An equipment rental firm lends automation to small factories for weeks at a time. Its customers load machines and stack cartons, and one fixed arm often serves only one of two stations. The firm needs a linear transfer unit: a six-axis collaborative arm that travels along a short floor track, with the track's drive cabinet.

Units are loaded, knocked and reconnected by people who have never seen them, so no cabinet plug may fit a wrong socket. Track, arm and cabinet travel separately. The track is anchored to a concrete floor indoors, among dust and splashes. If the controls fail at full speed, the carriage must still stop on the track.

The firm's own arm controller supplies 48 V, 32 A and an RS-485 bus; its lead must follow the carriage. Tools fit ISO 9409-1-50-4-M6. The cabinet plugs into 230 V, 16 A.

The maker builds machined linear axes. It has no presses for large metal parts, and its fitters work at benches with hand tools.

| Need | Target or limit |
|---|---|
| Yearly volume | 300 |
| Payload | 12.5 kg |
| Reach, shoulder axis to last wrist joint | 1,300 mm |
| Track stroke, speed | 500 mm, 1.5 m/s |
| Base and shoulder; other joints | 120°/s; 180°/s |
| Base rotation | one turn either way |
| Arm repeatability | ±0.1 mm |
| Payload held at full reach | no time limit |
| Tool drop if power fails at rest | 30 mm |
| Track length, width, without cables | 1,450, 550 mm |
| Arm's foot above floor | 240 mm |
| Total mass; heaviest of the three units | 135 kg; 65 kg |
| Arm sealing | IP54 |
| Emergency stop | category 1, EN 60204-1 |

---

**What a stretched arm asks**

With the wrist in its worst pose, the payload hangs 1.35 m from the shoulder: 12.5 × 9.81 × 1.35 = 166 Nm. The links add about 126 Nm, so the shoulder must hold 292 Nm. The track can't stand loose under that. Two floor mounts, 500 mm apart, take M10 anchors and M12 levelling screws.

The track moves 66 kg: arm 33.5, payload 12.5, and about 20 for the carriage and the rotating parts as felt at the belt.

**Fitting the travel into the floor length**

The carriage is 292 mm long. It needs 250 mm of stroke each way, 60 mm to stop in and 25 mm of buffer: 2 × (146 + 335) = 962 mm. The beam is 992 mm, which leaves 15 mm at each end. Two 156 mm heads make 1,304 mm.

A motor in line with the beam would add about 266 mm and break the length limit. It therefore stands sideways on the pulley's axis, where the width limit has room.

The beam lies flat, 160 × 90 mm, and the belt returns inside it, which keeps the arm low. Two size 20 rails, 116 mm apart, lie against milled ribs and carry four ball blocks. In a full-force stop by the drive the shoulder passes on at most its 330 Nm peak, and the arm's 46 kg push at shoulder height, 0.26 m above the rails, with another 230 Nm. Over blocks 96 mm apart that is 2.9 kN each. Running onto the end buffer, at a mean 45 m/s² and with the shoulder's brake slipping at 610 Nm, raises it to about 6 kN.

**Belt, ratio and stopping distance**

A ball screw of 20 mm lead would turn at 4,500 rpm. With a 20 mm core and 0.9 m free length it whirls near 4,650 rpm, too close. A rack would make the carriage carry motor and gearbox, about 10 kg more, and the stop would grow to 67 mm. I choose a 50 mm wide AT10 belt with steel cords.

A 27-tooth pulley gives 270 mm a turn. At 1.5 m/s and 8:1, the 3,000 rpm servo runs at 2,667 rpm. Its rated 2.4 Nm gives about 420 N at the belt after losses. That is 6.4 m/s², so speeding up and slowing down use 354 of the 500 mm. A 5:1 gearbox would need over 250 mm each way and never reach full speed on rated torque.

Peak thrust is 1,270 N. The moving 74 J are gone in 74 / 1,270 = 58 mm, which leaves under 2 mm of the 60 mm after each limit sensor for the drive to react.

**If the drive doesn't stop**

A hydraulic absorber with 25 mm stroke takes the 74 J and 32 J of motor thrust; it is rated for 136 J. The mean force is 106 / 0.025 = 4.2 kN. Screws in a T-slot could creep, so dowels key the stop blocks to the beam and the dog to the carriage. The most loaded 6 mm dowel bears about 5.3 kN with its moment, or 187 MPa in shear.

**Six joints from three sizes**

A planetary gear with 3 arcmin of play would let the tool wander 1.2 mm at full reach. Each joint has a 100:1 strain wave gear, a frameless motor and a crossed roller bearing round a hollow shaft.

Six large joints would be simpler to stock. But a large joint's bought parts weigh 3.8 kg more than a small one's, and three at the wrist would add over 130 Nm at the shoulder, past its 330 Nm peak. So there are two large, one medium and three small.

A closed, uncooled motor bears about 16 kPa of air-gap shear for long. At 72 % gear efficiency the shoulder's 292 Nm are 4.06 Nm at the motor. A 70 mm gap and 35 mm stack bring that to 15.1 kPa. The elbow's motor would hold only 100 Nm there.

**Holding when power fails**

A sprung pin drops into a toothed wheel on each motor shaft; the solenoid only lifts it. The wheel slips on a tolerance ring, at 440 Nm in the large joints, so a stop at speed doesn't break the gear. Six teeth and 100:1 allow at most 0.6° at the joint, and the wrist's four allow 0.9°. Shoulder, elbow and first wrist joint together let the tool sink up to 25 mm.

**Links, housings and volume**

The arm tubes are 6061: 108 × 4 and 86 × 3 mm. Welding would soften them, so turned ends are bonded in over 30 mm. At 610 Nm, when the shoulder's brake slips against gear friction, the bond sees 610,000 / (π × 50² × 30) = 2.6 MPa.

Joint housings and elbow are sand-cast A356, since 300 units a year suit patterns and cores and the maker has no presses. Only bores, holes and joining faces are machined. Heads, carriage and arm plate are milled 6061; shafts and motor cases are turned; the beam is extruded, and its rail seats and ends are milled in one set-up. The cabinet is bent and welded sheet. The joint caps are moulded PC-ABS, with their screws in wells.

Hands lift and knock these parts, and edges left as milled or cut would be sharp. Heads, carriage, stop blocks and motor adapter therefore have most outer edges broken by 0.5 mm or more, and the tray's lips have round corners. The fitters deburr every other edge, those of the cabinet sheets before bending.

**Wires that twist, plugs that mustn't be crossed**

The arm's bus runs as loose cores through the hollow joints, which allows one turn either way without slip rings. Shoulder and elbow, rated and at full speed, draw 19 and 13 A: the whole 32 A. The controller must share it out. A 100 × 40 mm chain, left empty, takes the controller's lead.

Besides the mains inlet, each cabinet connector has its own insert and a coding pin in its own place. The stop relay first starts the drive's quick stop, 0.08 s long, and cuts power 0.5 s later.

The cabinet's mounting plate stands on spacers against painted steel, which can't be trusted to earth it. It has a stud of its own, with a wire from the terminal block.

**Build and repair**

Beam, rails, heads and belt come first, then carriage, stops and motor. Each joint is built as a module on the bench and slid into its housing from the output end. Radial screws under rubber bands join the arm, so a damaged joint comes out whole. Four M8 screws and two dowels part arm from track, and the cabinet parts at its plugs, so the three travel separately.

**Against the brief**

- Payload: missed at the force sensor, else to be tested. With its centre at the tool face the shoulder needs 292 of 330 Nm, and the remaining 38 Nm make lifting at full reach slow. But the force sensor, which carries the tool, is rated for 100 N, less than the payload's 123 N. A stronger sensor must replace it, rated for the drive's stops too and with its overload limit proved for a run onto the absorber; its extra weight falls on wrist, elbow and shoulder.
- Reach: met, 1,304 mm. Stroke: met, 500 mm.
- Track speed: met on rated force. A full-force stop is 19 m/s². With the loaded arm stretched across the track it asks about 570 Nm of the base, which has 330, so the arm would swing. Fast travel is for a folded arm, but not for every fold: if an upright forearm can swing along the track, the payload alone, 0.74 m from the elbow, asks 12.5 × 19 × 0.74 = 176 Nm of it, and it has 150. A safety-rated signal from the arm must release only poses that every joint can hold; otherwise speed and thrust must be limited to the same end. Poses and limits are still to be worked out.
- Joint speeds: met for each joint alone, at motor speeds of 2,000 and 3,000 rpm. Missed for all joints at once under full load, since shoulder and elbow alone take the whole 32 A. Will the firm accept that, or raise its controller's supply? The base socket, rated for 32 A, and the bus cores would then have to grow too.
- Base rotation: met, 360° either way. The elbow stops at 160°, where the wrist meets the shoulder.
- Repeatability and IP54: to be tested.
- Unlimited hold: missed. The shoulder holds with only 6 % in hand, but the elbow's motor runs at 21 kPa, and the first wrist joint's is at the limit of 16. The elbow's motor needs a stack longer than 26 × 21 / 16 = 34 mm, with a margin for the new sensor, and all three small joints a longer one too, to stay at three sizes; this adds length and weight. A heat test with the new parts must prove the hold, the shoulder's included.
- Tool drop: 25 mm by tooth pitch; the pin's falling time is to be tested.
- Carriage stopped without controls: met from 1.5 m/s at the mean force. The peak force, and a drive that runs away past 1.5 m/s, are to be tested.
- Track size: met, 1,304 × 490 mm. Arm's foot: met, 213.5 mm.
- Mass: met, 118.5 kg; the track is heaviest at 55 kg.
- Emergency stop: category 1 by its circuit; to be tested. Past a limit sensor at full speed the drive has about 1 ms to react, too short for sensor, controller and drive, so the carriage will run onto the absorber. The overrun must grow, or the speed near the ends be limited.
- Plugs: met for the mains inlet and the two rectangular connectors. Not shown for the three round ones, whose coding pins differ only in angle: a plug can be turned until its pin finds another's hole. Each needs a key in its shell, or its pin at its own radius.
- Mains supply: met, the drive's 14 A peak and about 1 A for the 24 V supply stay within 16 A. Tool face: met, four M6 on a 50 mm circle round a 31.5 mm recess. Volume: the processes suit 300 a year; the maker's machine hours are to be worked out.
- Dust and splashes on track and cabinet: not shown. Motor, sensors, filters and plugs need ratings for them, then a test.
- Anchoring: eight M10 holes; the anchors' pull in a run onto the absorber is to be worked out.
- The controller's lead has its chain, but is still to be laid and tested.

The belt's upper run is open between the heads, a weakness in rough hands. Since the carriage can crush a hand on it, laser scanners on both sides of the track must trip the stop relay before anyone is in reach. Their fields are to be worked out, and their plugs coded like the others. The joint caps still have sharp inside corners to round.

The model below has none of this yet. I hold its release for the force sensor, the arm's signal, the scanners, the longer motors, the overrun, the round plugs' coding, the ratings against dust and splashes, the anchors' sum, the firm's answer on the supply and the caps' corners.

design.py (build123d, millimetres) builds the pieces and their assembly, and ends with product, the parts list, where each made piece names the folder of its shop programs. Part 1 of 5:

FILE: design.py
"""Cobot transfer unit: a belt-driven track, the six-axis arm on its carriage, and the track's drive cabinet."""

import math
from collections import namedtuple
from functools import cache

from build123d import *


# ---------------------------------------------------------------- sizes: track
TRACK_LENGTH, STROKE = 1304, 500
OVERRUN = 60  # from a limit sensor to its buffer: the drive stops 66 kg from 1.5 m/s in 58
BEAM_LENGTH, BEAM_WIDTH, BEAM_HEIGHT = 992, 160, 90
SLOT_MOUTH, SLOT_DEPTH, SLOT_LIP, SLOT_WIDTH = 8.2, 11.8, 3.5, 14
SIDE_SLOTS = (20, 40, 60)  # above the beam's underside
BOTTOM_SLOT_SPACING = 110
PORT_Y, PORT_Z = 70, (7.5, 79)  # screw ports for the heads
PIN_Y, PIN_Z = 42, 8  # dowels for the heads
MOUNT_LENGTH, MOUNT_WIDTH, MOUNT_HEIGHT, MOUNT_SPACING = 310, 99, 29, 500
LEVEL_SPACING, ANCHOR_SPACING = 270, 64
CLAMP_WIDTH, CLAMP_HEIGHT, CLAMP_NOSE, CLAMP_SCREW_SPACING = 25, 23, 3, 60
CLAMP_HEEL, CLAMP_RELIEF = 4, 0.6
BEAM_TOP = MOUNT_HEIGHT + BEAM_HEIGHT

RAIL_SPACING, RAIL_LENGTH, RAIL_WIDTH, RAIL_HEIGHT, RAIL_PITCH, RAIL_SCREWS = 116, 990, 20, 17.5, 60, 17
STRIP_WIDTH, STRIP_HEIGHT, STRIP_LIP = 10, 8, 3  # nut strips under the rails
RIB_WIDTH, RIB_HEIGHT, RIB_Y = 4, 3, (RAIL_SPACING - RAIL_WIDTH) / 2  # each rail lies against a milled rib on its inner side
BLOCK_LENGTH, BLOCK_WIDTH, BLOCK_TOP, BLOCK_HOLES = 92, 44, 30, (50, 32)
BLOCK_X = (3, 99)  # from the carriage's middle

HEAD_LENGTH, HEAD_WIDTH, HEAD_HEIGHT, HEAD_ROUND, EAR = (TRACK_LENGTH - BEAM_LENGTH) / 2, 118, 135, 8, 13
PULLEY_X, PULLEY_HEIGHT = 585, 67  # the height is above the beam's underside
HEAD_FRONT = PULLEY_X - BEAM_LENGTH / 2  # from the pulley's axis to the beam
HEAD_BACK = HEAD_LENGTH - HEAD_FRONT
HEAD_CHAMFER, WIPER_SIZE, WIPER_Z = 1.5, (100, 12, 3), 55  # the wiper's height is above the pulley's axis
HEAD_BORE, BELT_ROOM, BELT_WAY = 88, 94, 58
WINDOW = (36, 64)  # for threading the belt
HEAD_STRIP_WIDTH, HEAD_STRIP_THICK, HEAD_STRIP_LOW, HEAD_STRIP_END = 50, 3, -46, 66
COVER_D, COVER_FLANGE, COVER_CIRCLE, COVER_INSIDE = 104, 6, 95, 32
GEARBOX_HOLES, HEAD_HOLES = 92, 110  # squares
PULLEY_TEETH, BELT_PITCH, BELT_WIDTH, BELT_BACK, BELT_TOOTH, PULLEY_WIDTH = 27, 10, 50, 2, 2.5, 54  # AT10
PITCH_R = PULLEY_TEETH * BELT_PITCH / math.tau
PULLEY_R = PITCH_R - 0.91
HUB_SEAT, HUB_GRIP, HUB_BORE, KEY = 45, 0.09, 22, 6  # the pulley is shrunk on
PULLEY_FLANGE, PULLEY_FLANGE_CIRCLE = (87.5, 52, 1.5), 66  # guides the belt
GUARD_WIDTH, GUARD_HEIGHT, GUARD_THICK = 84, 14, 2
PULLEY_BEARING = (35, 72, 17)  # 6207
GEARBOX_D, GEARBOX_LENGTH, GEARBOX_PILOT, GEARBOX_CIRCLE, GEARBOX_RATIO = 102, 100, 60, 84, 8
ADAPTER_SQUARE, ADAPTER_COLLAR, ADAPTER_LENGTH, ADAPTER_CORNER = 112, 12, 58, 6
MOTOR_PILOT, MOTOR_LENGTH, MOTOR_SHAFT = 100, 90, 19
PULLEY_Z = MOUNT_HEIGHT + PULLEY_HEIGHT
BELT_TOP = PULLEY_Z + PULLEY_R + BELT_BACK

CARRIAGE_X = 197
CARRIAGE_LENGTH, CARRIAGE_WIDTH, CARRIAGE_THICK, CARRIAGE_Z, CARRIAGE_NOSE = 292, 190, 20, 141.5, 8
CARRIAGE_TOP = CARRIAGE_Z + CARRIAGE_THICK
TENSION_LENGTH, TENSION_WIDTH, TENSION_HEIGHT, TENSION_TAKE_UP = 60, 68, 15, 5
TENSION_X = (-114, 116)
TOOTHED_THICK = 9
PLATE_X, PLATE_LENGTH, PLATE_THICK, PLATE_HOLES, PLATE_CORNER, PLATE_ROUND = 59, 172, 52, (152, 174), 6, 1.5
SIDE_BLOCK = (78, 14, 17)
SIDE_BLOCK_X = -97
TRAVEL = STROKE / 2 + OVERRUN
BUFFER_D, BUFFER_PITCH, BUFFER_LENGTH, BUFFER_STROKE, BUFFER_BUTTON = 25, 1.5, 110, 25, (14, 8)  # hydraulic shock absorbers
BUFFER_Y, BUFFER_Z, BUFFER_PROUD, BUFFER_NUT = 18, 29, 33, (30, 8)  # from the mouth of the far side's top slot; how far the body stands out of its block
STOP_LENGTH, STOP_THICK, STOP_LOW, STOP_HIGH, STOP_RELIEF = 36, 36, -10, 47, 2
STOP_PIN_SPACING, STOP_PIN_Z = 24, 11.5  # two dowels key each stop block to the beam
DOG_X, DOG_LENGTH, DOG_Z, SENSOR_LENGTH = 16, 70, 12, 40
SENSOR_X = (DOG_X - (STROKE + DOG_LENGTH) / 2, DOG_X - STROKE / 2 + 90, DOG_X + (STROKE + DOG_LENGTH) / 2)
STOP_X = [DOG_X + side * (TRAVEL + (DOG_LENGTH + STOP_LENGTH) / 2 + BUFFER_BUTTON[1] + BUFFER_STROKE + BUFFER_PROUD) for side in (-1, 1)]

CHAIN_Y, CHAIN_WIDTH, CHAIN_HEIGHT, CHAIN_PITCH, CHAIN_LINKS, CHAIN_RADIUS = 228, 100, 40, 46, 13, 77
CHAIN_BEND = 36  # what a link allows
TRAY_FROM, TRAY_TO, TRAY_WIDTH, TRAY_HEIGHT, TRAY_LIP, TRAY_THICK, TRAY_Z = -352, 430, 120, 39, 12, 1.5, 99
SUPPORT_X, SUPPORT_WIDTH, SUPPORT_THICK, SUPPORT_BEND = (-352, 400), 50, 6, 10
SUPPORT_ROW, SUPPORT_HOLE, SUPPORT_PITCH = 13, 7, 20  # the tray's screws stand this far to one side of a support's middle, a row of tie holes to the other
BRACKET_X, BRACKET_WIDTH, BRACKET_THICK, BRACKET_FOOT, BRACKET_HEIGHT, BRACKET_REACH = -108, 76, 4, 40, 90, 185
GUSSET, TIE_STRIP, TIE_Z = (36, 62), (14, 4), 74

# ---------------------------------------------------------------- sizes: arm
POSE = (8.5, 17.5, -137.5, 106, 98, 20)
JOINT_LIMIT, ELBOW_LIMIT = 360, 160  # either way from zero. The elbow's drive allows 360 too, but at 160 the wrist meets the shoulder
SHOULDER_HEIGHT, SHOULDER_OFFSET, UPPER_ARM, ELBOW_OFFSET, FOREARM = 180.7, 176, 612.7, 137, 571.6
WRIST_1, WRIST_2, WRIST_3 = 135, 119.9, 116.6
SEAT_GRIP = 0.014  # a tube bearing's seat is this much under size (M7)
SEAT_SLIDE = 0.021  # a pulley or rotor bearing's seat is this much over size (H7), so that no press force goes through its balls
SEAT_PLAY = 0.1  # a housing's milled seat is this much over its joint module, and a socket over its spigot
PIN_SLOT_PLAY, PIN_SLOT_RUN = 0.04, 1.5  # a dowel's slot is this much wider and longer than the dowel
END_FLOAT = 0.2  # of a pair of ball bearings
WAVE_GRIP = 0.04  # of the wave generator on the ground rotor shaft
SEAM = 0.5  # running gap at each joint
RIM_SLOPE, TOP_SLOPE, GASKET, LIP = 0.35, 0.13, 0.8, 10
STAR_THICK, STAR_HUB, STAR_DEPTH, STAR_TOOTH, STAR_ROOT, SLIP_THICK = 2.5, 3.5, 5, 5, 2, 0.75
RING_HUB, RING_DISC, RING_WALL, RING_GAP, RING_SCREW = 4, 2.5, 4, 0.6, (2.5, 4)  # encoder rings
STANDOFF, BOARD_THICK = 18, 1.6
CASE_SPIGOT = (1.5, 2)  # wall and length: it centres the motor case in the output bearing
SOLENOID_ANGLE, ENCODER_ANGLE, LEAD_ANGLE, STANDOFF_ANGLE, EAR_SPACING = 80, 180, 300, 20, 16
BUS_ANGLE, READER_ANGLE, PEG_INSET = 80, 228, 5.8  # of the board's sockets; the two for the bus stand to either side of theirs
NOTCH_ANGLE, NOTCH_WIDTH, NOTCH_DEPTH = 345, 12, 7  # where the neck's cable comes up past the board
BASE_D, BASE_RIM, BASE_CIRCLE, BASE_FLOOR, BASE_POCKET, POCKET_FLARE, BASE_SOCKET_Z = 190, 22, 170, 15, 17, 30, 12
Socket = namedtuple("Socket", "d pitch length spot sunk")  # a panel socket's thread, and the spot face that it seals on
POWER_SOCKET, SIGNAL_SOCKET = Socket(16, 1.5, 14, 20, 1), Socket(8, 0.5, 10, 13, 0.7)
TOOL_D, TOOL_CIRCLE, TOOL_RECESS, TOOL_PROUD, TOOL_THICK = 63, 50, 31.5, 8, 16  # ISO 9409-1-50-4-M6
LAP, GLUE_GAP = 30, 0.2  # bonded laps of the arm tubes


class Rotor:
    """Sizes of the parts round a rotor shaft."""

    def __init__(self, **sizes):
        vars(self).update(sizes)


class Joint:
    """Sizes of one joint module. Stations run along its axis from the housing's output face."""

    def __init__(self, **sizes):
        vars(self).update(sizes)
        self.neck_d, self.band_seat, self.throat = self.d - 1, self.d - 3, self.socket - 2 * self.spigot_wall
        self.seat = self.bearing_d + SEAT_PLAY
        self.bearing_end = self.bearing_at + self.bearing_w
        self.ledge = self.bearing_end + self.case_flange
        self.gear_seat = self.bearing_end + self.gear_length
        self.bulkhead = self.gear_seat + 2 + self.rotor.bearing[2]
        self.stator_at = self.bulkhead + self.winding + 1
        self.stator_end = self.stator_at + self.stack
        self.shield_at = self.stator_end + self.winding + 1
        self.case_end = self.shield_at + 2
        self.shield_top = self.shield_at + self.rotor.bearing[2] + 3
        self.star_at = self.shield_top + 1
        self.shaft_nose = self.gear_seat - 1 - self.wave_w
        self.shaft_end = self.star_at + STAR_THICK + 0.2 + RING_HUB + RING_DISC
        self.tube_at = self.bearing_at + 4.5
        self.tube_end = self.shaft_end + RING_GAP + RING_DISC + RING_HUB + 0.2
        self.spigot_end = -SEAM - self.socket_depth
        self.web = self.spigot_end + self.recess


BIG = Rotor(name="Arm", bearing_name="6805", bearing=(25, 37, 7), bore=20, seat=30, star=54, teeth=6, disc=42, board=90, board_bore=24, standoffs=82, wire=2.2, sockets=35,
            bus_at=40, bus_spread=66, bus_pegs=(-8.35, 8.35), brake_at=27.5, brake_angle=131, phase_at=36.5, phase_pitch=6, phase_turn=-90, solder_hole=2.15,
            tube=15, way=13, tube_bearing_name="6702", tube_bearing=(15, 21, 4), tube_seal=(21, 3), pin=8, pin_head=16, solenoid=19)
LITTLE = Rotor(name="Wrist", bearing_name="6803", bearing=(17, 26, 5), bore=12, seat=20, star=36, teeth=4, disc=28, board=65, board_bore=18, standoffs=57, wire=1.6, sockets=25,
               bus_at=28.5, bus_spread=74, bus_pegs=(0,), brake_at=19, brake_angle=140, phase_at=28, phase_pitch=5, phase_turn=-90, solder_hole=None,
               tube=9, way=7, tube_bearing_name="679", tube_bearing=(9, 14, 4.5), tube_seal=(13, 3), pin=5, pin_head=12, solenoid=13)
LARGE = Joint(
    name="Large", d=152, wall=4.5, output=80.5, neck=95, blend=4.5, rim=60, top=92, edge=10, cap_wall=2.5, cap_circle=138, cap_screws=6, cap_start=30, band=13,
    socket=136, socket_depth=15, spigot_wall=11, recess=12, seam_screw=(5, 16), seam_screws=10, land=128, pilot=50, flange_screw=(6, 20), flange_circle=84, flange_screws=8,
    bearing_d=140, race=108, bearing_at=6, bearing_w=20, bearing_circle=128, bearing_screw=(5, 30), case_flange=5, ledge_thick=12, case_d=116,
    gear_size=32, gear_d=110, gear_w=18, gear_length=36, gear_circle=100, gear_screw=(5, 25), cup=82, boss=(54, 6), cup_circle=40, cup_screw=(8, 16), wave_w=13,
    stator_d=100, air_gap=70, stack=35, winding=4, lead=41, shield_circle=108, shield_screw=(4, 16), rotor=BIG, torque=4.3, rated=309, peak=330, slip=4.4,
    cup_pilot=26, cup_pin=(4, 10), cup_pin_circle=45, flange_pin=(6, 16),
    grams=dict(outer=860, inner=1050, ring=520, cup=180, wave=330, stator=910, magnet=650))
MEDIUM = Joint(
    name="Medium", d=118, wall=4, output=65.5, neck=72, blend=2.5, rim=42, top=74, edge=8, cap_wall=2.2, cap_circle=105, cap_screws=4, cap_start=45, band=11,
    socket=104, socket_depth=12, spigot_wall=8, recess=10, seam_screw=(4, 12), seam_screws=8, land=100, pilot=40, flange_screw=(5, 16), flange_circle=66, flange_screws=8,
    bearing_d=110, race=84, bearing_at=5.5, bearing_w=16, bearing_circle=100, bearing_screw=(4, 25), case_flange=4, ledge_thick=10, case_d=90,
    gear_size=25, gear_d=85, gear_w=14, gear_length=28, gear_circle=75, gear_screw=(4, 20), cup=63, boss=(40, 4), cup_circle=30, cup_screw=(6, 12), wave_w=11,
    stator_d=76, air_gap=46, stack=26, winding=3, lead=32, shield_circle=83, shield_screw=(3, 14), rotor=BIG, torque=2, rated=140, peak=150, slip=2,
    cup_pilot=20, cup_pin=(3, 8), cup_pin_circle=34, flange_pin=(5, 16),
    grams=dict(outer=430, inner=500, ring=240, cup=80, wave=150, stator=540, magnet=170))
SMALL = Joint(
    name="Small", d=90, wall=4, output=57.4, neck=62, blend=7.5, rim=31, top=57, edge=6.5, cap_wall=2, cap_circle=78, cap_screws=3, cap_start=60, band=9,
    socket=78, socket_depth=10, spigot_wall=7, recess=8, seam_screw=(3, 10), seam_screws=6, land=74, pilot=28, flange_screw=(4, 12), flange_circle=48, flange_screws=6,
    bearing_d=82, race=62, bearing_at=5, bearing_w=12, bearing_circle=74, bearing_screw=(3, 20), case_flange=3, ledge_thick=9, case_d=66,
    gear_size=17, gear_d=60, gear_w=11, gear_length=22, gear_circle=54, gear_screw=(3, 16), cup=43, boss=(30, 3), cup_circle=21, cup_screw=(4, 8), wave_w=8,
    stator_d=50, air_gap=30, stack=14, winding=3, lead=21, shield_circle=58, shield_screw=(3, 12), rotor=LITTLE, torque=0.54, rated=38, peak=54, slip=0.7,
    cup_pilot=14, cup_pin=(3, 8), cup_pin_circle=25, flange_pin=(4, 10),
    grams=dict(outer=180, inner=210, ring=100, cup=30, wave=55, stator=125, magnet=35))
GEAR_RATIO = 100  # 72 % efficient: rated is the motor's steady torque through it, peak the controller's limit, slip the brake wheel's torque
# The brakes slip at 440, 200 and 70 Nm (610, 280 and 100 with the gear's own friction). Class 12.9 screws and two dowels hold each cup to 940, 390 and 150 Nm.
LONG_NECK = WRIST_1 - SMALL.output - SEAM  # of the second wrist housing
ELBOW_LEG = ELBOW_OFFSET - MEDIUM.output - SEAM
BASE_HEIGHT = SHOULDER_HEIGHT - LARGE.output - SEAM
TOOL_LENGTH = WRIST_3 - SMALL.output - SEAM  # from the last seam to the tool face
Tube = namedtuple("Tube", "d wall length")
TubeEnd = namedtuple("TubeEnd", "joint tube_d tube_wall collar flare length pin_angle")
SHOULDER_END, ELBOW_END = TubeEnd(LARGE, 108, 4, 6, 17, 34, 180), TubeEnd(MEDIUM, 108, 4, 3, 8, 16, 180)
FOREARM_END, WRIST_END = TubeEnd(MEDIUM, 86, 3, 12, 11, 30, 180), TubeEnd(SMALL, 86, 3, 2.5, 4, 10, 0)
UPPER_TUBE = Tube(108, 4, UPPER_ARM - LARGE.neck - MEDIUM.neck - SHOULDER_END.length - ELBOW_END.length)
FORE_TUBE = Tube(86, 3, FOREARM - ELBOW_LEG - SMALL.neck - FOREARM_END.length - WRIST_END.length)

# ---------------------------------------------------------------- sizes: cabinet (origin: middle of the body's lower front edge)
CABINET_AT = (-171, 825, 15)
CAB_WIDTH, CAB_HEIGHT, CAB_DEPTH, SHEET = 500, 500, 282, 1.5
FRAME, GUTTER = 25, 13  # the return round the opening and its lip
DOOR_SIZE, DOOR_DEPTH, DOOR_FRONT = 498, 18, -20
LATCH_X, LATCH_Z, HINGE_Z = -200, (96, 398), (60, 440)
ISOLATOR_Z, LAMP_Z = 395, 243
HANDLE_Y, HANDLE_SPAN, EYE_X, EYE_Y = 133, 122, 206, 183
FOOT_X, FOOT_Y, FOOT_D = 218, (34, 246), 46
VENT_SIZE, VENT_CUT, VENT_Y, VENT_Z = 156, 125, 151, (115, 385)
INLET_AT, HEAVY_AT, ROUND_AT = (70, 172), ((178, 62), (178, 176)), ((50, 54), (110, 76), (178, 265))  # y, z on the right wall
PANEL_SIZE, PANEL_THICK, PANEL_HOLES, SPACER = 430, 2.5, 400, 20  # mounting plate
CHANNEL_WIDTH, CHANNEL_HEIGHT, CHANNEL_THICK = 90, 20, 2  # under the roof
DOOR_RUN_X, DOOR_RUN_DEPTH, LOOP_DEPTH = (181, 185, 191, 198, 204), 268, 195  # the cables to the door, on the mounting plate's axes
CLAMP_Z, LOOP_Z = -22, -130  # 260 of each hangs free between the clamps; the door at 180 degrees takes 190
DIN_X, DIN_Z, DIN_LENGTH = -62, (90, -60), 270  # on the mounting plate
PANEL_EARTH = (-195, 30)  # the mounting plate's earth stud

# ---------------------------------------------------------------- features that many pieces share
X, Y, Z = Vector(1, 0, 0), Vector(0, 1, 0), Vector(0, 0, 1)
CUT = Mode.SUBTRACT
PITCH = {2.5: 0.45, 3: 0.5, 4: 0.7, 5: 0.8, 6: 1, 8: 1.25, 10: 1.5, 12: 1.75}
CLEAR = {2.5: 2.9, 3: 3.4, 4: 4.5, 5: 5.5, 6: 6.6, 8: 9, 10: 11, 12: 13.5}
COUNTERBORE = {3: 6.5, 4: 8, 5: 9.5, 6: 11, 8: 14.5}
LOCK_WASHER = {4: (7, 4.3, 0.5), 5: (9, 5.3, 0.6), 6: (10, 6.4, 0.7), 8: (13, 8.4, 0.8)}  # serrated conical safety washers, drawn pressed flat
SINK = 0.3  # countersunk heads lie this far under the face

# kind: tapped, tapped through, tapped port (of an extrusion), clear, counterbored, countersunk, drilled, blind, reamed, spot face, slot (for a dowel).
# size: the screw's, or the diameter. Each place has its z axis out of the metal, and a slot's x axis along it. head: a counterbore's depth. fine: the pitch of a fine thread.
Holes = namedtuple("Holes", "kind size depth places head fine", defaults=(0, None))


def pitch_of(holes):
    return holes.fine or PITCH.get(holes.size, 0)


def polar(r, angle, z=0):
    return Vector(r * math.cos(math.radians(angle)), r * math.sin(math.radians(angle)), z)


def facing(point, way=Z):
    return Location(Plane(Vector(point), z_dir=way))


def circle_of(count, diameter, z, way=Z, start=0):
    return [facing(polar(diameter / 2, start + k * 360 / count, z), way) for k in range(count)]


def radial(count, diameter, z, start=0):
    return [facing(polar(diameter / 2, start + k * 360 / count, z), polar(1, start + k * 360 / count)) for k in range(count)]


def grid(xs, ys, zs, way=Z):
    return [facing((x, y, z), way) for x in xs for y in ys for z in zs]


def pair(spacing, middle=0):
    return (middle - spacing / 2, middle + spacing / 2)


def chamfered(u, v, size=0.5):
    return (u, v, size, False)


def rounded(u, v, radius):
    return (u, v, radius, True)


def outline(points):
    """A face in XY through corner points, some of them chamfered() or rounded()."""
    marks = []
    for before, corner, after in zip(points[-1:] + points[:-1], points, points[1:] + points[:1]):
        here = Vector(*corner[:2])
        if len(corner) == 2:
            marks.append([here])
            continue
        back, on = (Vector(*before[:2]) - here).normalized(), (Vector(*after[:2]) - here).normalized()
        half = math.radians(back.get_angle(on)) / 2
        size, is_round = corner[2:]
        leg = size / math.tan(half) if is_round else size
        crown = [here + (back + on).normalized() * (size / math.sin(half) - size)] if is_round else []
        marks.append([here + back * leg, *crown, here + on * leg])
    edges = []
    for mark, following in zip(marks, marks[1:] + marks[:1]):
        if len(mark) > 1:
            edges.append(Edge.make_line(*mark) if len(mark) == 2 else Edge.make_three_point_arc(*mark))
        if (mark[-1] - following[0]).length > 1e-6:
            edges.append(Edge.make_line(mark[-1], following[0]))
    return Face(Wire(edges))


def turn(profile, mode=Mode.ADD):
    """Revolves a profile of (radius, z) about Z."""
    revolve(Plane.XZ * outline(profile), Axis.Z, mode=mode)


def ring(outside, bore, z0, z1, mode=Mode.ADD):
    turn([(bore / 2, z0), (outside / 2, z0), (outside / 2, z1), (bore / 2, z1)], mode)


def block(xs, ys, zs, mode=Mode.ADD, corner=0, along=Axis.Z):
    """A box between pairs of coordinates, with its edges along one axis rounded."""
    low, high = Vector(min(xs), min(ys), min(zs)), Vector(max(xs), max(ys), max(zs))
    box = Solid.make_box(*(high - low), Plane(low))
    add(box.fillet(corner, box.edges().filter_by(along)) if corner else box, mode=mode)


def rod(d, start, way, length, mode=Mode.ADD):
    add(Solid.make_cylinder(d / 2, length, Plane(Vector(start), z_dir=way)), mode=mode)


def prism(points, plane, length, mode=Mode.ADD):
    extrude(plane * outline(points), length, dir=plane.z_dir, mode=mode)


def hole_profile(holes):
    kind, d, depth = holes[:3]
    point = lambda dia, at: [(dia / 2, -at), (0, -at - 0.3 * dia)]
    if kind == "tapped":
        wall = [(d / 2, 0), (d / 2, -depth), ((d - PITCH[d]) / 2, -depth), *point(d - PITCH[d], depth + 2 * PITCH[d])]
    elif kind in ("reamed", "blind"):
        wall = [(d / 2, 0), *point(d, depth + (kind == "reamed"))]
    elif kind == "counterbored":
        wall = [(COUNTERBORE[d] / 2, 0), (COUNTERBORE[d] / 2, -holes.head), (CLEAR[d] / 2, -holes.head), (CLEAR[d] / 2, -depth), (0, -depth)]
    elif kind == "countersunk":
        mouth = 1.12 * d + SINK
        wall = [(mouth + 1, 1), (CLEAR[d] / 2, CLEAR[d] / 2 - mouth), (CLEAR[d] / 2, -depth), (0, -depth)]
    else:
        r = CLEAR[d] / 2 if kind == "clear" else d / 2
        wall = [(r, 0), (r, -depth), (0, -depth)]
    return [(0, wall[0][1]), *wall]


def slot_corners(pin):
    x, y = (pin + PIN_SLOT_RUN) / 2, (pin + PIN_SLOT_PLAY) / 2
    return [rounded(u, v, y) for u, v in ((-x, -y), (x, -y), (x, y), (-x, y))]


def drill(*patterns):
    for holes in patterns:
        with Locations(*holes.places):
            if holes.kind == "slot":
                add(Solid.extrude(outline(slot_corners(holes.size)), -Z * holes.depth), mode=CUT)
            else:
                add(Solid.revolve(Plane.XZ * outline(hole_profile(holes)), 360, Axis.Z), mode=CUT)


def slotted(pins):
    """Two dowels' holes as slots along the line between them: they key a piece that a pilot centres."""
    first, second = pins.places
    return pins._replace(kind="slot", places=[Location(Plane(p.position, x_dir=second.position - first.position, z_dir=Plane(p).z_dir)) for p in pins.places])


def hole_and_slot(pins):
    """The first of two dowels locates the piece; the second only keeps it from turning."""
    return dict(pin=pins._replace(places=pins.places[:1]), pin_slot=slotted(pins)._replace(places=slotted(pins).places[1:]))


def seats(holes):
    """Where the screw heads bear."""
    return [place * Pos(0, 0, -(SINK if holes.kind == "countersunk" else holes.head)) for place in holes.places]


def threads(*patterns):
    return [{"male": False, "d": h.size, "pitch": pitch_of(h), "from": tuple(p.position), "to": tuple((p * Pos(0, 0, -h.depth)).position)}
            for h in patterns if h.kind.startswith("tapped") for p in h.places]


def thread(d, z0, z1, male=True, pitch=None):
    return {"male": male, "d": d, "pitch": pitch or PITCH[d], "from": (0, 0, z0), "to": (0, 0, z1)}


def bent(path, thickness, radius):
    """The section of a bent sheet: path is its middle line, with square bends of that inside radius."""
    sides = []
    for side in (1, -1):
        points = []
        for k, here in enumerate(map(Vector, path)):
            come = (here - Vector(path[k - 1])).normalized() if k else None
            go = (Vector(path[k + 1]) - here).normalized() if k < len(path) - 1 else None
            at = here + sum((Z.cross(way) for way in (come, go) if way is not None), Vector()) * side * thickness / 2
            if come is None or go is None:
                points.append((at.X, at.Y))
            else:
                points.append(rounded(at.X, at.Y, radius + thickness * (come.cross(go).Z * side < 0)))
        sides += points[::side]
    return sides


def hexagon(flats, z0, z1, mode=Mode.ADD):
    prism([tuple(polar(flats / math.sqrt(3), 60 * k))[:2] for k in range(6)], Plane.XY.offset(z0), z1 - z0, mode)


# ---------------------------------------------------------------- standard parts
CAP_HEAD = {2.5: (4.5, 2), 3: (5.5, 2.5), 4: (7, 3), 5: (8.5, 4), 6: (10, 5), 8: (13, 6)}  # head, key
BUTTON_HEAD = {3: (5.7, 2), 4: (7.6, 2.5), 5: (9.5, 3), 6: (10.5, 4)}
NUT = {5: (8, 4.7), 6: (10, 5.2), 8: (13, 6.8), 12: (18, 10.8)}


def shank(d, length):
    return [(0, -length), chamfered(d / 2, -length, min(0.12 * d, 0.6))]


@cache
def make_cap_screw(d, length):
    head, key = CAP_HEAD[d]
    with BuildPart() as screw:
        turn([*shank(d, length), (d / 2, 0), (head / 2, 0), chamfered(head / 2, d, 0.08 * d), (0, d)])
        hexagon(key, 0.45 * d, d, CUT)
    return screw.part


@cache
def make_button_screw(d, length):
    head, key = BUTTON_HEAD[d]
    with BuildPart() as screw:
        turn([*shank(d, length), (d / 2, 0), (head / 2, 0), (head / 2, 0.08 * d), (0.38 * head, 0.36 * d), (0.65 * key, 0.55 * d), (0, 0.55 * d)])
        hexagon(key, 0.22 * d, d, CUT)
    return screw.part


@cache
def make_countersunk_screw(d, length):
    with BuildPart() as screw:
        turn([*shank(d, length), (d / 2, -0.62 * d), (1.12 * d, 0), (0, 0)])
        hexagon(BUTTON_HEAD[d][1], -0.44 * d, 0, CUT)
    return screw.part


@cache
def make_hexagon_bolt(d, length):
    with BuildPart() as bolt:
        turn([*shank(d, length), (d / 2, 0), (0, 0)])
        hexagon(NUT[d][0], 0, 0.625 * d)
    return bolt.part


@cache
def make_set_screw(d, length):
    with BuildPart() as screw:
        turn([*shank(d, length), (d / 2, 0), (0, 0)])
        hexagon(0.52 * d, -0.62 * d, 0, CUT)
    return screw.part


@cache
def make_nut(d, flats=None, height=None):
    with BuildPart() as nut:
        hexagon(flats or NUT[d][0], 0, height or NUT[d][1])
        Cylinder(d / 2, 40, mode=CUT)
    return nut.part


@cache
def make_ring(outside, bore, height):
    """Washers, spacers and bearing rings."""
    with BuildPart() as piece:
        ring(outside, bore, 0, height)
    return piece.part


@cache
def make_dowel(d, length):
    with BuildPart() as dowel:
        turn([(0, 0), chamfered(d / 2, 0, d / 10), chamfered(d / 2, length, d / 10), (0, length)])
    return dowel.part


def bearing_split(bore, outside):
    return bore + 0.32 * (outside - bore)


def make_inner_ring(bore, outside, width):
    return make_ring(bearing_split(bore, outside), bore, width)


def make_outer_ring(bore, outside, width):
    return make_ring(outside, bearing_split(bore, outside) + 0.4, width)


# ---------------------------------------------------------------- track: beam and feet
def t_slot(mouth, width, lip, depth):
    """A slot as (along the face, into the metal)."""
    half = [rounded(mouth / 2, 0, 0.5), rounded(mouth / 2, lip, 0.5), rounded(width / 2, lip, 0.5), rounded(width / 2, depth, 1)]
    return [(-p[0], *p[1:]) for p in half] + half[::-1]


def beam_section(stock=0):
    """Outline and hollows as (y, z), from the middle of the underside. stock is extruded on the rails' seats and ribs, and milled off."""
    w, h = BEAM_WIDTH / 2, BEAM_HEIGHT
    slot, rail_slot = t_slot(SLOT_MOUTH, SLOT_WIDTH, SLOT_LIP, SLOT_DEPTH), t_slot(6, STRIP_WIDTH + 0.6, STRIP_LIP, STRIP_LIP + STRIP_HEIGHT + 2)
    half = [(BOTTOM_SLOT_SPACING / 2 + p[0], p[1], *p[2:]) for p in slot] + [rounded(w, 0, 2)]
    half += [(w - p[1], z + p[0], *p[2:]) for z in SIDE_SLOTS for p in slot] + [rounded(w, h, 2)]
    half += [(RIB_Y + RAIL_WIDTH + 1, h), (RIB_Y + RAIL_WIDTH + 1, h + stock)] * bool(stock)
    half += [(RAIL_SPACING / 2 - p[0], h - p[1], *p[2:]) if p[1] else (RAIL_SPACING / 2 - p[0], h + stock) for p in rail_slot]
    half += [(RIB_Y + stock, h + stock), (RIB_Y + stock, h + RIB_HEIGHT), rounded(RIB_Y - RIB_WIDTH, h + RIB_HEIGHT, 1), rounded(RIB_Y - RIB_WIDTH, h, 1)]
    mirrored = lambda points: [(-p[0], *p[1:]) for p in points[::-1]]
    cell = lambda y0, y1, z0, z1: [rounded(y, z, 3) for y, z in ((y0, z0), (y1, z0), (y1, z1), (y0, z1))]
    side = [rounded(y, z, 3) for y, z in ((35, 16), (63, 16), (63, 72), (48, 72), (48, 85), (35, 85))]
    return half + mirrored(half), [cell(-31, 31, 5, 40), cell(-31, 31, 44, 85), side, mirrored(side)]  # the belt returns through the first


def beam_holes():
    ends = [(way * BEAM_LENGTH / 2, X * way) for way in (-1, 1)]
    return [Holes("tapped port", 6, 22, [p for x, way in ends for p in grid([x], pair(2 * PORT_Y), PORT_Z, way)]),
            Holes("reamed", 5, 9, [p for x, way in ends for p in grid([x], pair(2 * PIN_Y), [PIN_Z], way)]),
            Holes("reamed", 6, 9, [p for x in STOP_X for p in grid(pair(STOP_PIN_SPACING, x), [BEAM_WIDTH / 2], [SIDE_SLOTS[2] + STOP_PIN_Z], Y)])]


@cache
def make_beam():
    section, hollows = beam_section()
    start = Plane.YZ.offset(-BEAM_LENGTH / 2)
    with BuildPart() as beam:
        prism(section, start, BEAM_LENGTH)
        for hollow in hollows:
            prism(hollow, start, BEAM_LENGTH, CUT)
        for y in pair(2 * PORT_Y):
            for z in PORT_Z:
                rod(6 - PITCH[6], (-BEAM_LENGTH / 2, y, z), X, BEAM_LENGTH, CUT)
        drill(*beam_holes())
    return beam.part


RAIL_X = [RAIL_PITCH * (k - RAIL_SCREWS // 2) for k in range(RAIL_SCREWS)]
STRIP_HOLES = Holes("tapped through", 5, STRIP_HEIGHT, grid(RAIL_X, [0], [STRIP_HEIGHT / 2]))
RAIL_HOLES = Holes("counterbored", 5, RAIL_HEIGHT, grid(RAIL_X, [0], [RAIL_HEIGHT]), 8.5)


@cache
def make_nut_strip():
    with BuildPart() as strip:
        Box(RAIL_LENGTH, STRIP_WIDTH, STRIP_HEIGHT)
        drill(STRIP_HOLES)
    return strip.part


def rail_section(play=0.0):
    w, h = RAIL_WIDTH / 2 + play, RAIL_HEIGHT + play
    half = [(w, 0), (w, 4), (w - 2.5, 6.5), (w - 2.5, 10), (w, 12.5), chamfered(w, h, 1.5)]
    return half + [(-p[0], *p[1:]) for p in half[::-1]]


@cache
def make_rail():
    with BuildPart() as rail:
        prism(rail_section(), Plane.YZ.offset(-RAIL_LENGTH / 2), RAIL_LENGTH)
        drill(RAIL_HOLES)
    return rail.part


BLOCK_THREADS = Holes("tapped", 5, 6.5, grid(pair(BLOCK_HOLES[0]), pair(BLOCK_HOLES[1]), [BLOCK_TOP]))
NIPPLE_PORT = Holes("tapped", 4, 5, [facing((BLOCK_LENGTH / 2 - 7, 1 - BLOCK_WIDTH / 2, 15), -Y)])


@cache
def make_ball_block():
    with BuildPart() as guide:
        block(pair(BLOCK_LENGTH - 27), pair(BLOCK_WIDTH), (4.6, BLOCK_TOP))
        block(pair(BLOCK_LENGTH - 3), pair(BLOCK_WIDTH - 2), (4.6, BLOCK_TOP - 1), corner=2, along=Axis.X)  # return caps with their reservoirs
        block(pair(BLOCK_LENGTH), pair(BLOCK_WIDTH - 4), (4.6, BLOCK_TOP - 3), corner=2, along=Axis.X)  # scrapers
        prism(rail_section(0.04), Plane.YZ.offset(-BLOCK_LENGTH), 2 * BLOCK_LENGTH, CUT)
        drill(BLOCK_THREADS, NIPPLE_PORT)
    return guide.part


@cache
def make_grease_nipple():
    with BuildPart() as nipple:
        turn([*shank(4, 4), (2, 4), (2, 6), rounded(3, 7.5, 1), (1.8, 10), (0, 10)])
        hexagon(7, 0, 3.5)
    return nipple.part


def mount_holes():
    top = [MOUNT_HEIGHT]
    return [Holes("tapped through", 12, MOUNT_HEIGHT, grid([0], pair(LEVEL_SPACING), top)),
            Holes("clear", 10, MOUNT_HEIGHT, grid(pair(ANCHOR_SPACING), pair(LEVEL_SPACING), top)),  # for M10 floor anchors
            Holes("tapped", 8, 19, grid(pair(CLAMP_SCREW_SPACING), pair(BEAM_WIDTH + CLAMP_WIDTH), top))]


@cache
def make_floor_mount():
    with BuildPart() as mount:
        block(pair(MOUNT_WIDTH), pair(MOUNT_LENGTH), (0, MOUNT_HEIGHT), corner=2)
        drill(*mount_holes())
    return mount.part


CLAMP_HOLES = Holes("counterbored", 8, CLAMP_HEIGHT, grid(pair(CLAMP_SCREW_SPACING), [CLAMP_WIDTH / 2], [CLAMP_HEIGHT]), 9)
NOSE_LOW = SIDE_SLOTS[0] - SLOT_MOUTH / 2


@cache
def make_clamp_block():
    """It stands on its heel, so its screws press its nose onto the lower lip of the beam's lowest slot; y = 0 is the beam's side."""
    with BuildPart() as clamp:
        block(pair(MOUNT_WIDTH), (0, CLAMP_WIDTH), (0, CLAMP_HEIGHT))
        block(pair(MOUNT_WIDTH), (-CLAMP_NOSE, 0), (NOSE_LOW, CLAMP_HEIGHT))
        block(pair(MOUNT_WIDTH), (0, CLAMP_WIDTH - CLAMP_HEEL), (0, CLAMP_RELIEF), CUT)
        drill(CLAMP_HOLES)
    return clamp.part


SLOT_COVER_SHORT, SLOT_COVER_LONG = (BEAM_LENGTH - MOUNT_SPACING - MOUNT_WIDTH) / 2 - 1, MOUNT_SPACING - MOUNT_WIDTH - 2
SLOT_COVER_FACE, SLOT_COVER_SPREAD = (10, 0.8), 0.2


def slot_cover_section():
    """(y, z); y = 0 is the beam's side. Its face lies on the slot's lips, the barbs catch behind them, and the legs are drawn as they spread when free."""
    w, (face, proud), spread = SLOT_MOUTH / 2, SLOT_COVER_FACE, SLOT_COVER_SPREAD
    half = [(-proud, face / 2 - 0.5), (0.5 - proud, face / 2), (0, face / 2), (0, w), (SLOT_LIP, w + spread), (SLOT_LIP, w + spread + 0.5), (SLOT_LIP + 2.5, w - 0.4), (SLOT_LIP + 2.5, w - 0.8), (0.4, w - 1)]
    return half + [(y, -z) for y, z in half[::-1]]


@cache
def make_slot_cover(length):
    with BuildPart() as cover:
        prism(slot_cover_section(), Plane.YZ.offset(-length / 2), length)
    return cover.part


def slot_nut_thread(d):
    return Holes("tapped through", d, 6, [facing((0, 0, 0))])


@cache
def make_slot_nut(d):
    with BuildPart() as nut:
        block(pair(16), pair(SLOT_WIDTH - 0.6), (-6, 0), corner=1, along=Axis.X)
        drill(slot_nut_thread(d))
    return nut.part


# ---------------------------------------------------------------- track: heads (origin on the pulley's axis, the beam toward +x)
HEAD_LOW, HEAD_HIGH = -PULLEY_HEIGHT, HEAD_HEIGHT - PULLEY_HEIGHT
COVER_START = 25


def on_head_side(points, side, inset=0):
    return [facing((x, side * (HEAD_WIDTH / 2 - inset), z), Y * side) for x, z in points]


def square(size):
    return [(u, v) for u in pair(size) for v in pair(size)]


def head_holes():
    both = lambda points, inset=0: on_head_side(points, 1, inset) + on_head_side(points, -1, inset)
    cover = [tuple(polar(COVER_CIRCLE / 2, 180 - COVER_START + 90 * k))[:2] for k in range(4)]
    return dict(
        ears=Holes("clear", 6, EAR, grid([HEAD_FRONT - EAR], pair(2 * PORT_Y), [HEAD_LOW + z for z in PORT_Z], -X)),
        **hole_and_slot(Holes("reamed", 5, 9, grid([HEAD_FRONT], pair(2 * PIN_Y), [HEAD_LOW + PIN_Z], X))),
        gearbox=Holes("tapped", 8, 17, both(square(GEARBOX_HOLES))),
        corners=Holes("tapped", 6, 12, both(square(HEAD_HOLES))),
        locators=Holes("reamed", 4, 6, both([(x, 0) for x in pair(HEAD_HOLES + 2)])),
        guard=Holes("tapped", 3, 8, [GUARD * place * Pos(0, 0, -GUARD_THICK) for place in GUARD_HOLES.places]),
        wiper=Holes("tapped", 3, 8, [WIPER * place * Pos(0, 0, -WIPER_SIZE[2]) for place in WIPER_HOLES.places]),
        covers=Holes("tapped", 3, 8, both(cover, COVER_FLANGE)),
        strip=Holes("tapped", 3, 7, [place * Pos(0, 0, -HEAD_STRIP_THICK) for place in HEAD_STRIP_HOLES.places]))


HEAD_STRIP_HOLES = Holes("countersunk", 3, HEAD_STRIP_THICK, [facing((HEAD_STRIP_END - 10, 0, HEAD_HIGH)), facing((-HEAD_BACK, 0, HEAD_STRIP_LOW + 7), -X)])
GUARD = Location(Plane((HEAD_FRONT, 0, HEAD_LOW + BEAM_HEIGHT + 0.5 + GUARD_HEIGHT / 2), x_dir=Y, z_dir=X))
GUARD_HOLES = Holes("clear", 3, GUARD_THICK, grid(pair(BELT_WAY + 14), [0], [GUARD_THICK]))
WIPER = Location(Plane((HEAD_FRONT, 0, WIPER_Z), x_dir=Y, z_dir=X))
WIPER_HOLES = Holes("clear", 3, WIPER_SIZE[2], grid(pair(BELT_WAY + 14), [0], [WIPER_SIZE[2]]))
STRIP_SEAT, STRIP_OVER = HEAD_STRIP_WIDTH + 0.6, 0.5
BELT_MOUTH, HEAD_CORNER = BELT_ROOM + 6, 10.5  # its corners clear a belt that runs against a flange


@cache
def make_head():
    flank = Plane.XZ.offset(-HEAD_WIDTH / 2)
    side = [(HEAD_FRONT, HEAD_LOW), (HEAD_FRONT, HEAD_HIGH), rounded(-HEAD_BACK, HEAD_HIGH, HEAD_ROUND)]
    with BuildPart() as head:
        prism([(-HEAD_BACK, HEAD_LOW), *side], flank, HEAD_WIDTH)
        chamfer([e for e in head.edges() if abs(e.center().Y) > 1 and e.center().Z > HEAD_LOW + 1], HEAD_CHAMFER)
        prism([rounded(-HEAD_BACK, HEAD_LOW, HEAD_ROUND), *side], flank, HEAD_WIDTH, Mode.INTERSECT)
        block((HEAD_FRONT - EAR, HEAD_FRONT), pair(BEAM_WIDTH), (HEAD_LOW, HEAD_LOW + BEAM_HEIGHT), corner=2, along=Axis.X)  # as round as the beam
        # bearing bore, cover seats and the belt's room
        rod(HEAD_BORE, (0, -HEAD_WIDTH / 2, 0), Y, HEAD_WIDTH, CUT)
        for way in (1, -1):
            rod(COVER_D + 0.4, (0, way * (HEAD_WIDTH / 2 - COVER_FLANGE), 0), Y * way, COVER_FLANGE, CUT)
        rod(BELT_ROOM, (0, -BELT_WAY / 2, 0), Y, BELT_WAY, CUT)
        block((0, HEAD_FRONT), pair(BELT_WAY), pair(BELT_MOUTH), CUT, HEAD_CORNER, Axis.X)
        block((-HEAD_BACK, 0), pair(WINDOW[0]), pair(WINDOW[1]), CUT, HEAD_CORNER, Axis.X)
        # seat of the strip that closes the window
        block((-HEAD_BACK - 9, HEAD_STRIP_END + STRIP_OVER), pair(STRIP_SEAT), (HEAD_HIGH - HEAD_STRIP_THICK, HEAD_HIGH), CUT, 3.5)
        block((-HEAD_BACK, HEAD_STRIP_THICK - HEAD_BACK), pair(STRIP_SEAT), (HEAD_STRIP_LOW - STRIP_OVER, HEAD_HIGH + 9), CUT, 3.5, Axis.X)
        block((-HEAD_BACK - 9, HEAD_ROUND + 4 - HEAD_BACK), pair(STRIP_SEAT), (HEAD_HIGH - HEAD_ROUND, HEAD_HIGH), CUT, 3.5)
        drill(*head_holes().values())
    return head.part


@cache
def make_head_strip():
    x, z = HEAD_STRIP_THICK / 2 - HEAD_BACK, HEAD_HIGH - HEAD_STRIP_THICK / 2
    with BuildPart() as strip:
        prism(bent([(x, HEAD_STRIP_LOW), (x, z), (HEAD_STRIP_END, z)], HEAD_STRIP_THICK, HEAD_ROUND - HEAD_STRIP_THICK), Plane.XZ.offset(-HEAD_STRIP_WIDTH / 2), HEAD_STRIP_WIDTH)
        ends = strip.edges().filter_by(Axis.Z).group_by(Axis.X)[-1] + strip.edges().filter_by(Axis.X).group_by(Axis.Z)[0]
        fillet(ends, 4)
        drill(HEAD_STRIP_HOLES)
    return strip.part


@cache
def make_pulley_guard():
    """Closes the head's mouth between beam and belt to fingers"""
    with BuildPart() as guard:
        block(pair(GUARD_WIDTH), pair(GUARD_HEIGHT), (0, GUARD_THICK), corner=2)
        drill(GUARD_HOLES)
    return guard.part


@cache
def make_wiper():
    """Sweeps the back of the belt where it enters the head."""
    width, height, thick = WIPER_SIZE
    with BuildPart() as wiper:
        block(pair(width), pair(height), (0, thick), corner=2)
        block(pair(BELT_WIDTH + 4), (BELT_TOP - PULLEY_Z - WIPER_Z + 0.3, 0), (1, 2))  # lip
        drill(WIPER_HOLES)
    return wiper.part


COVER_HOLES = Holes("countersunk", 3, COVER_FLANGE, circle_of(4, COVER_CIRCLE, HEAD_WIDTH / 2))


def cover_profile(is_open):
    """z runs outward from the belt's middle. The open one centres the gearbox."""
    seat, width = PULLEY_BEARING[1] + SEAT_SLIDE, PULLEY_BEARING[2]
    face, floor = HEAD_WIDTH / 2, COVER_INSIDE + width + END_FLOAT * (not is_open)
    middle = [chamfered(GEARBOX_PILOT / 2, face), (GEARBOX_PILOT / 2, floor)] if is_open else [(0, face), (0, floor + 3), (seat / 2 - 5, floor + 3), (seat / 2 - 5, floor)]
    return [chamfered(seat / 2, COVER_INSIDE, 0.8), chamfered(HEAD_BORE / 2 - 0.02, COVER_INSIDE, 0.8), (HEAD_BORE / 2 - 0.02, face - COVER_FLANGE),
            (COVER_D / 2, face - COVER_FLANGE), chamfered(COVER_D / 2, face), *middle, (seat / 2, floor)]


@cache
def make_bearing_cover(is_open):
    with BuildPart() as cover:
        turn(cover_profile(is_open))
        drill(COVER_HOLES)
    return cover.part


def hub_profile():
    journal, end, seat, w = PULLEY_BEARING[0] / 2 + 0.005, COVER_INSIDE + PULLEY_BEARING[2], (HUB_SEAT + HUB_GRIP) / 2, PULLEY_WIDTH / 2
    return [chamfered(HUB_BORE / 2, -end), chamfered(journal, -end, 0.8), (journal, -COVER_INSIDE), (journal + 4, -COVER_INSIDE), (journal + 4, -w - 4), (seat + 3, -w - 4), (seat + 3, -w),
            (seat, -w), chamfered(seat, w, 0.6), (journal + 4, w), (journal + 4, COVER_INSIDE), (journal, COVER_INSIDE), chamfered(journal, end, 0.8), chamfered(HUB_BORE / 2, end)]


KEYWAY_TOP = HUB_BORE / 2 + 2.8  # broached 6 JS9, for a DIN 6885-1 key 6 x 6 (h9)


@cache
def make_pulley_hub():
    with BuildPart() as hub:
        turn(hub_profile())
        block((0, KEYWAY_TOP), pair(KEY), pair(HEAD_WIDTH), CUT)
    return hub.part


def pulley_outline():
    points = []
    for k in range(PULLEY_TEETH):
        at = k * 360 / PULLEY_TEETH
        for across, r in ((-3.9, PULLEY_R), (-2.7, PULLEY_R - BELT_TOOTH - 0.1), (2.7, PULLEY_R - BELT_TOOTH - 0.1), (3.9, PULLEY_R)):
            points.append(tuple(polar(r, at + math.degrees(across / PULLEY_R)))[:2])
    return points


def pulley_profile():
    w = PULLEY_WIDTH / 2
    return [chamfered(HUB_SEAT / 2, -w, 0.8), (PULLEY_R, -w), (PULLEY_R, w), chamfered(HUB_SEAT / 2, w, 0.8)]


PULLEY_FACES = [Rot(turned, 0, 0) * Pos(0, 0, PULLEY_WIDTH / 2) for turned in (0, 180)]
PULLEY_THREADS = Holes("tapped", 3, 8, [face * p for face in PULLEY_FACES for p in circle_of(3, PULLEY_FLANGE_CIRCLE, 0)])
PULLEY_FLANGE_HOLES = Holes("clear", 3, PULLEY_FLANGE[2], circle_of(3, PULLEY_FLANGE_CIRCLE, PULLEY_FLANGE[2]))

@cache
def make_pulley():
    with BuildPart() as pulley:
        prism(pulley_outline(), Plane.XY.offset(-PULLEY_WIDTH / 2), PULLEY_WIDTH)
        turn(pulley_profile(), Mode.INTERSECT)
        drill(PULLEY_THREADS)
    return pulley.part


@cache
def make_pulley_flange():
    outside, bore, thick = PULLEY_FLANGE
    with BuildPart() as flange:
        ring(outside, bore, 0, thick)
        drill(PULLEY_FLANGE_HOLES)
    return flange.part


@cache
def make_belt():
    """An open length, whose two ends are held under the carriage. Drawn closed and without its teeth"""
    with BuildPart() as belt:
        with BuildSketch(Plane.XZ):
            SlotCenterToCenter(2 * PULLEY_X, 2 * (PULLEY_R + BELT_BACK))
            SlotCenterToCenter(2 * PULLEY_X, 2 * PULLEY_R, mode=CUT)
        extrude(amount=BELT_WIDTH / 2, both=True)
    return belt.part


def stop_holes():
    return dict(slot=Holes("counterbored", 6, STOP_THICK, grid(pair(20), [STOP_THICK], [0], Y), STOP_THICK - 10),
                **hole_and_slot(Holes("reamed", 6, 9, grid(pair(STOP_PIN_SPACING), [0], [STOP_PIN_Z], -Y))),
                buffer=Holes("tapped through", BUFFER_D, STOP_LENGTH, [facing((STOP_LENGTH / 2, BUFFER_Y, BUFFER_Z), X)], fine=BUFFER_PITCH))


STOP_STEP = BEAM_HEIGHT - SIDE_SLOTS[2] - 2


@cache
def make_stop_block():
    """Dowelled to the beam and clamped in the far side's top slot; the ball blocks pass its relief"""
    with BuildPart() as stop:
        block(pair(STOP_LENGTH), (0, STOP_THICK), (STOP_LOW, STOP_HIGH))
        chamfer([e for e in stop.edges() if e.center().Y > 1], 0.5)
        block(pair(STOP_LENGTH), (0, STOP_RELIEF), (STOP_STEP, STOP_HIGH), CUT)
        drill(*stop_holes().values())
    return stop.part


BUFFER_ROD = 8


@cache
def make_buffer():
    """Takes the carriage's 74 J and the drive's 32 J in its stroke; z = 0 is its nose"""
    with BuildPart() as buffer:
        turn([(0, -BUFFER_LENGTH), chamfered(BUFFER_D / 2, -BUFFER_LENGTH, 1), chamfered(BUFFER_D / 2, 0, 1), (0, 0)])
        ring(BUFFER_ROD + 0.06, 0, -BUFFER_STROKE - 20, 0, CUT)
    return buffer.part


@cache
def make_buffer_rod():
    (d, height), r = BUFFER_BUTTON, BUFFER_ROD / 2
    with BuildPart() as piston:
        turn([(0, -20), (r, -20), (r, BUFFER_STROKE), (d / 2, BUFFER_STROKE), rounded(d / 2, BUFFER_STROKE + height, 1.5), (0, BUFFER_STROKE + height)])
    return piston.part


# ---------------------------------------------------------------- track: geared motor (z runs outward along the pulley's axis)
GEARBOX_FLANGE = 8
GEARBOX_SCREWS = Holes("clear", 8, GEARBOX_FLANGE, grid(pair(GEARBOX_HOLES), pair(GEARBOX_HOLES), [GEARBOX_FLANGE]))
GEARBOX_THREADS = Holes("tapped", 6, 14, circle_of(4, GEARBOX_CIRCLE, GEARBOX_LENGTH, start=45))
GEARBOX_SPIGOT = 64


def cut_square(size, corner):
    return [chamfered(u * size / 2, v * size / 2, corner) for u, v in ((-1, -1), (1, -1), (1, 1), (-1, 1))]


@cache
def make_gearbox():
    with BuildPart() as case:
        prism(cut_square(ADAPTER_SQUARE, 4), Plane.XY, GEARBOX_FLANGE)
        rod(GEARBOX_PILOT, (0, 0, 0), Z, GEARBOX_FLANGE, CUT)
        r = GEARBOX_D / 2
        turn([(20.2, 0), (15, 0), (15, -6), chamfered(GEARBOX_PILOT / 2 - 0.02, -6), (GEARBOX_PILOT / 2 - 0.02, 0), (r, 0), (r, 84), (r - 0.8, 84), (r - 0.8, 85), (r, 85), (r, GEARBOX_LENGTH),
              (GEARBOX_SPIGOT / 2 - 0.02, GEARBOX_LENGTH), chamfered(GEARBOX_SPIGOT / 2 - 0.02, GEARBOX_LENGTH + 4), (20.2, GEARBOX_LENGTH + 4)])
        drill(GEARBOX_SCREWS, GEARBOX_THREADS)
    return case.part


@cache
def make_gearbox_output():
    with BuildPart() as shaft:
        turn([(0, -56), chamfered(HUB_BORE / 2 - 0.02, -56, 1), (HUB_BORE / 2 - 0.02, -8), (14.95, -8), (14.95, 0.05), (20.15, 0.05), (20.15, 60), (0, 60)])
        block((0, KEYWAY_TOP - 0.3), pair(KEY - 0.02), (-53, -13), corner=2.9, along=Axis.X)
    return shaft.part


COUPLING_END, KEY_WAY_AT, PINCH_AT = GEARBOX_LENGTH + ADAPTER_LENGTH - 12, 33, 13.5
PINCH_SEAT = facing((PINCH_AT, 6, GEARBOX_LENGTH + KEY_WAY_AT), Y)
PINCH_THREAD = Holes("tapped through", 5, 16, [PINCH_SEAT * Pos(0, 0, -6.75)])


@cache
def make_gearbox_input():
    """The sun shaft with its slit clamp hub"""
    with BuildPart() as hub:
        turn([(0, 60.05), (20.15, 60.05), (20.15, COUPLING_END), chamfered(MOTOR_SHAFT / 2, COUPLING_END), (MOTOR_SHAFT / 2, COUPLING_END - 32), (0, COUPLING_END - 32)])
        block((0, 21), pair(1.5), (COUPLING_END - 26, COUPLING_END), CUT)
        drill(Holes("counterbored", 5, 18, [PINCH_SEAT * Pos(0, 0, 12)], 12), PINCH_THREAD)
    return hub.part


ADAPTER_ROOM, ADAPTER_FLOOR = 98, 12


def adapter_holes():
    return dict(gearbox=Holes("clear", 6, ADAPTER_FLOOR, circle_of(4, GEARBOX_CIRCLE, ADAPTER_FLOOR, start=45)),
                motor=Holes("tapped", 8, 18, grid(pair(GEARBOX_HOLES), pair(GEARBOX_HOLES), [ADAPTER_LENGTH])),
                key=Holes("drilled", 12, 9, [facing((0, ADAPTER_SQUARE / 2, KEY_WAY_AT), Y)]))  # reaches the clamp hub's screw


@cache
def make_motor_adapter():
    with BuildPart() as adapter:
        prism(cut_square(ADAPTER_SQUARE, ADAPTER_CORNER), Plane.XY.offset(ADAPTER_COLLAR), ADAPTER_LENGTH - ADAPTER_COLLAR)
        chamfer(adapter.edges().group_by(Axis.Z)[0] + adapter.edges().group_by(Axis.Z)[-1], 0.5)
        ring(ADAPTER_SQUARE - 2, 0, 0, ADAPTER_COLLAR)
        ring(GEARBOX_SPIGOT, 0, 0, ADAPTER_FLOOR, CUT)
        ring(ADAPTER_ROOM, 0, ADAPTER_FLOOR, ADAPTER_LENGTH, CUT)
        ring(MOTOR_PILOT, 0, ADAPTER_LENGTH - 5, ADAPTER_LENGTH, CUT)
        drill(*adapter_holes().values())
    return adapter.part


@cache
def make_blanking_cap():
    """Rubber; its bead comes out behind the adapter's wall."""
    with BuildPart() as cap:
        turn([(0, -10), (5.5, -10), (6.6, -7.6), (6.15, -7.6), (6.15, 0), (8, 0), rounded(8, 1.5, 1), (0, 1.5)])
    return cap.part


MOTOR_FLANGE = 12
MOTOR_SCREWS = Holes("clear", 8, MOTOR_FLANGE, grid(pair(GEARBOX_HOLES), pair(GEARBOX_HOLES), [MOTOR_FLANGE]))
MOTOR_POWER, MOTOR_SIGNAL = Vector(-76, 0, 44), Vector(0, -26, MOTOR_LENGTH + 28)  # where the plugs end


@cache
def make_servo_motor():
    half = ADAPTER_SQUARE / 2
    with BuildPart() as motor:
        prism(cut_square(ADAPTER_SQUARE, ADAPTER_CORNER), Plane.XY, MOTOR_FLANGE)
        ring(MOTOR_PILOT - 0.04, 0, -3.5, 0)
        prism(cut_square(ADAPTER_SQUARE, 16), Plane.XY.offset(MOTOR_FLANGE), MOTOR_LENGTH - MOTOR_FLANGE - 22)
        prism(cut_square(ADAPTER_SQUARE, 24), Plane.XY.offset(MOTOR_LENGTH - 22), 22)
        for u, v in square(GEARBOX_HOLES):
            rod(20, (u, v, MOTOR_FLANGE), Z, MOTOR_LENGTH, CUT)  # reliefs for the flange screws
        for u, v in square(2 * half):
            block(pair(4, u), pair(6, v / 2.4), (26, MOTOR_LENGTH - 16), CUT)  # cooling grooves
            block(pair(6, u / 2.4), pair(4, v), (26, MOTOR_LENGTH - 16), CUT)
        turn([(0, MOTOR_LENGTH), (46, MOTOR_LENGTH), rounded(44, MOTOR_LENGTH + 18, 6), (0, MOTOR_LENGTH + 18)])  # encoder cover
        rod(16, MOTOR_SIGNAL, -Z, 12)
        block((MOTOR_POWER.X, -40), pair(26, MOTOR_POWER.Y), pair(34, MOTOR_POWER.Z), corner=5, along=Axis.X)
        ring(44.1, 0, -3.5, MOTOR_LENGTH - 10, CUT)
        drill(MOTOR_SCREWS)
    return motor.part


@cache
def make_servo_rotor():
    with BuildPart() as rotor:
        turn([(0, -42), chamfered(MOTOR_SHAFT / 2, -42), (MOTOR_SHAFT / 2, -3), (22, -3), (22, MOTOR_LENGTH - 10.2), (0, MOTOR_LENGTH - 10.2)])
    return rotor.part


# ---------------------------------------------------------------- track: carriage (origin: middle of its underside)
BLOCK_SEAT = BEAM_TOP + BLOCK_TOP - CARRIAGE_Z
TENSION_Z = BELT_TOP - CARRIAGE_Z
TENSION_SEAT = TENSION_Z + TENSION_HEIGHT
TENSION_WALLS = (TENSION_X[0] + TENSION_LENGTH / 2 + TENSION_TAKE_UP, TENSION_X[1] - TENSION_LENGTH / 2)
TENSION_POCKET, CHANNEL_START = TENSION_WIDTH + 2, BLOCK_X[0] - BLOCK_LENGTH / 2 - 8
CHANNEL_Y = (-(RAIL_SPACING + BLOCK_WIDTH) / 2, (RAIL_SPACING + BLOCK_WIDTH) / 2 + 0.5)  # the near blocks lie against their seat's edge; the far ones find their place
TENSION_SCREW_SPACING, TENSION_SCREW_Z, LOCK_SPACING, LOCK_SEAT = 28, 6.5, 30, 3.2
SIDE_BLOCK_Y = (CARRIAGE_WIDTH - SIDE_BLOCK[1]) / 2
SIDE_SCREWS = (SIDE_BLOCK_X - 25, SIDE_BLOCK_X + 25)
BRACKET_SCREWS = pair(50, BRACKET_X)
BRACKET_SCREW_Y = CARRIAGE_WIDTH / 2 - 27
DOG_SCREW_SPACING, DOG_PIN_SPACING = 20, 48


def plate_corners(z, way=Z, middle=0):
    return grid(pair(PLATE_HOLES[0], middle), pair(PLATE_HOLES[1]), [z], way)


def plate_pins(z, way=Z, middle=0):
    return grid([middle + 30], pair(PLATE_HOLES[1]), [z], way)
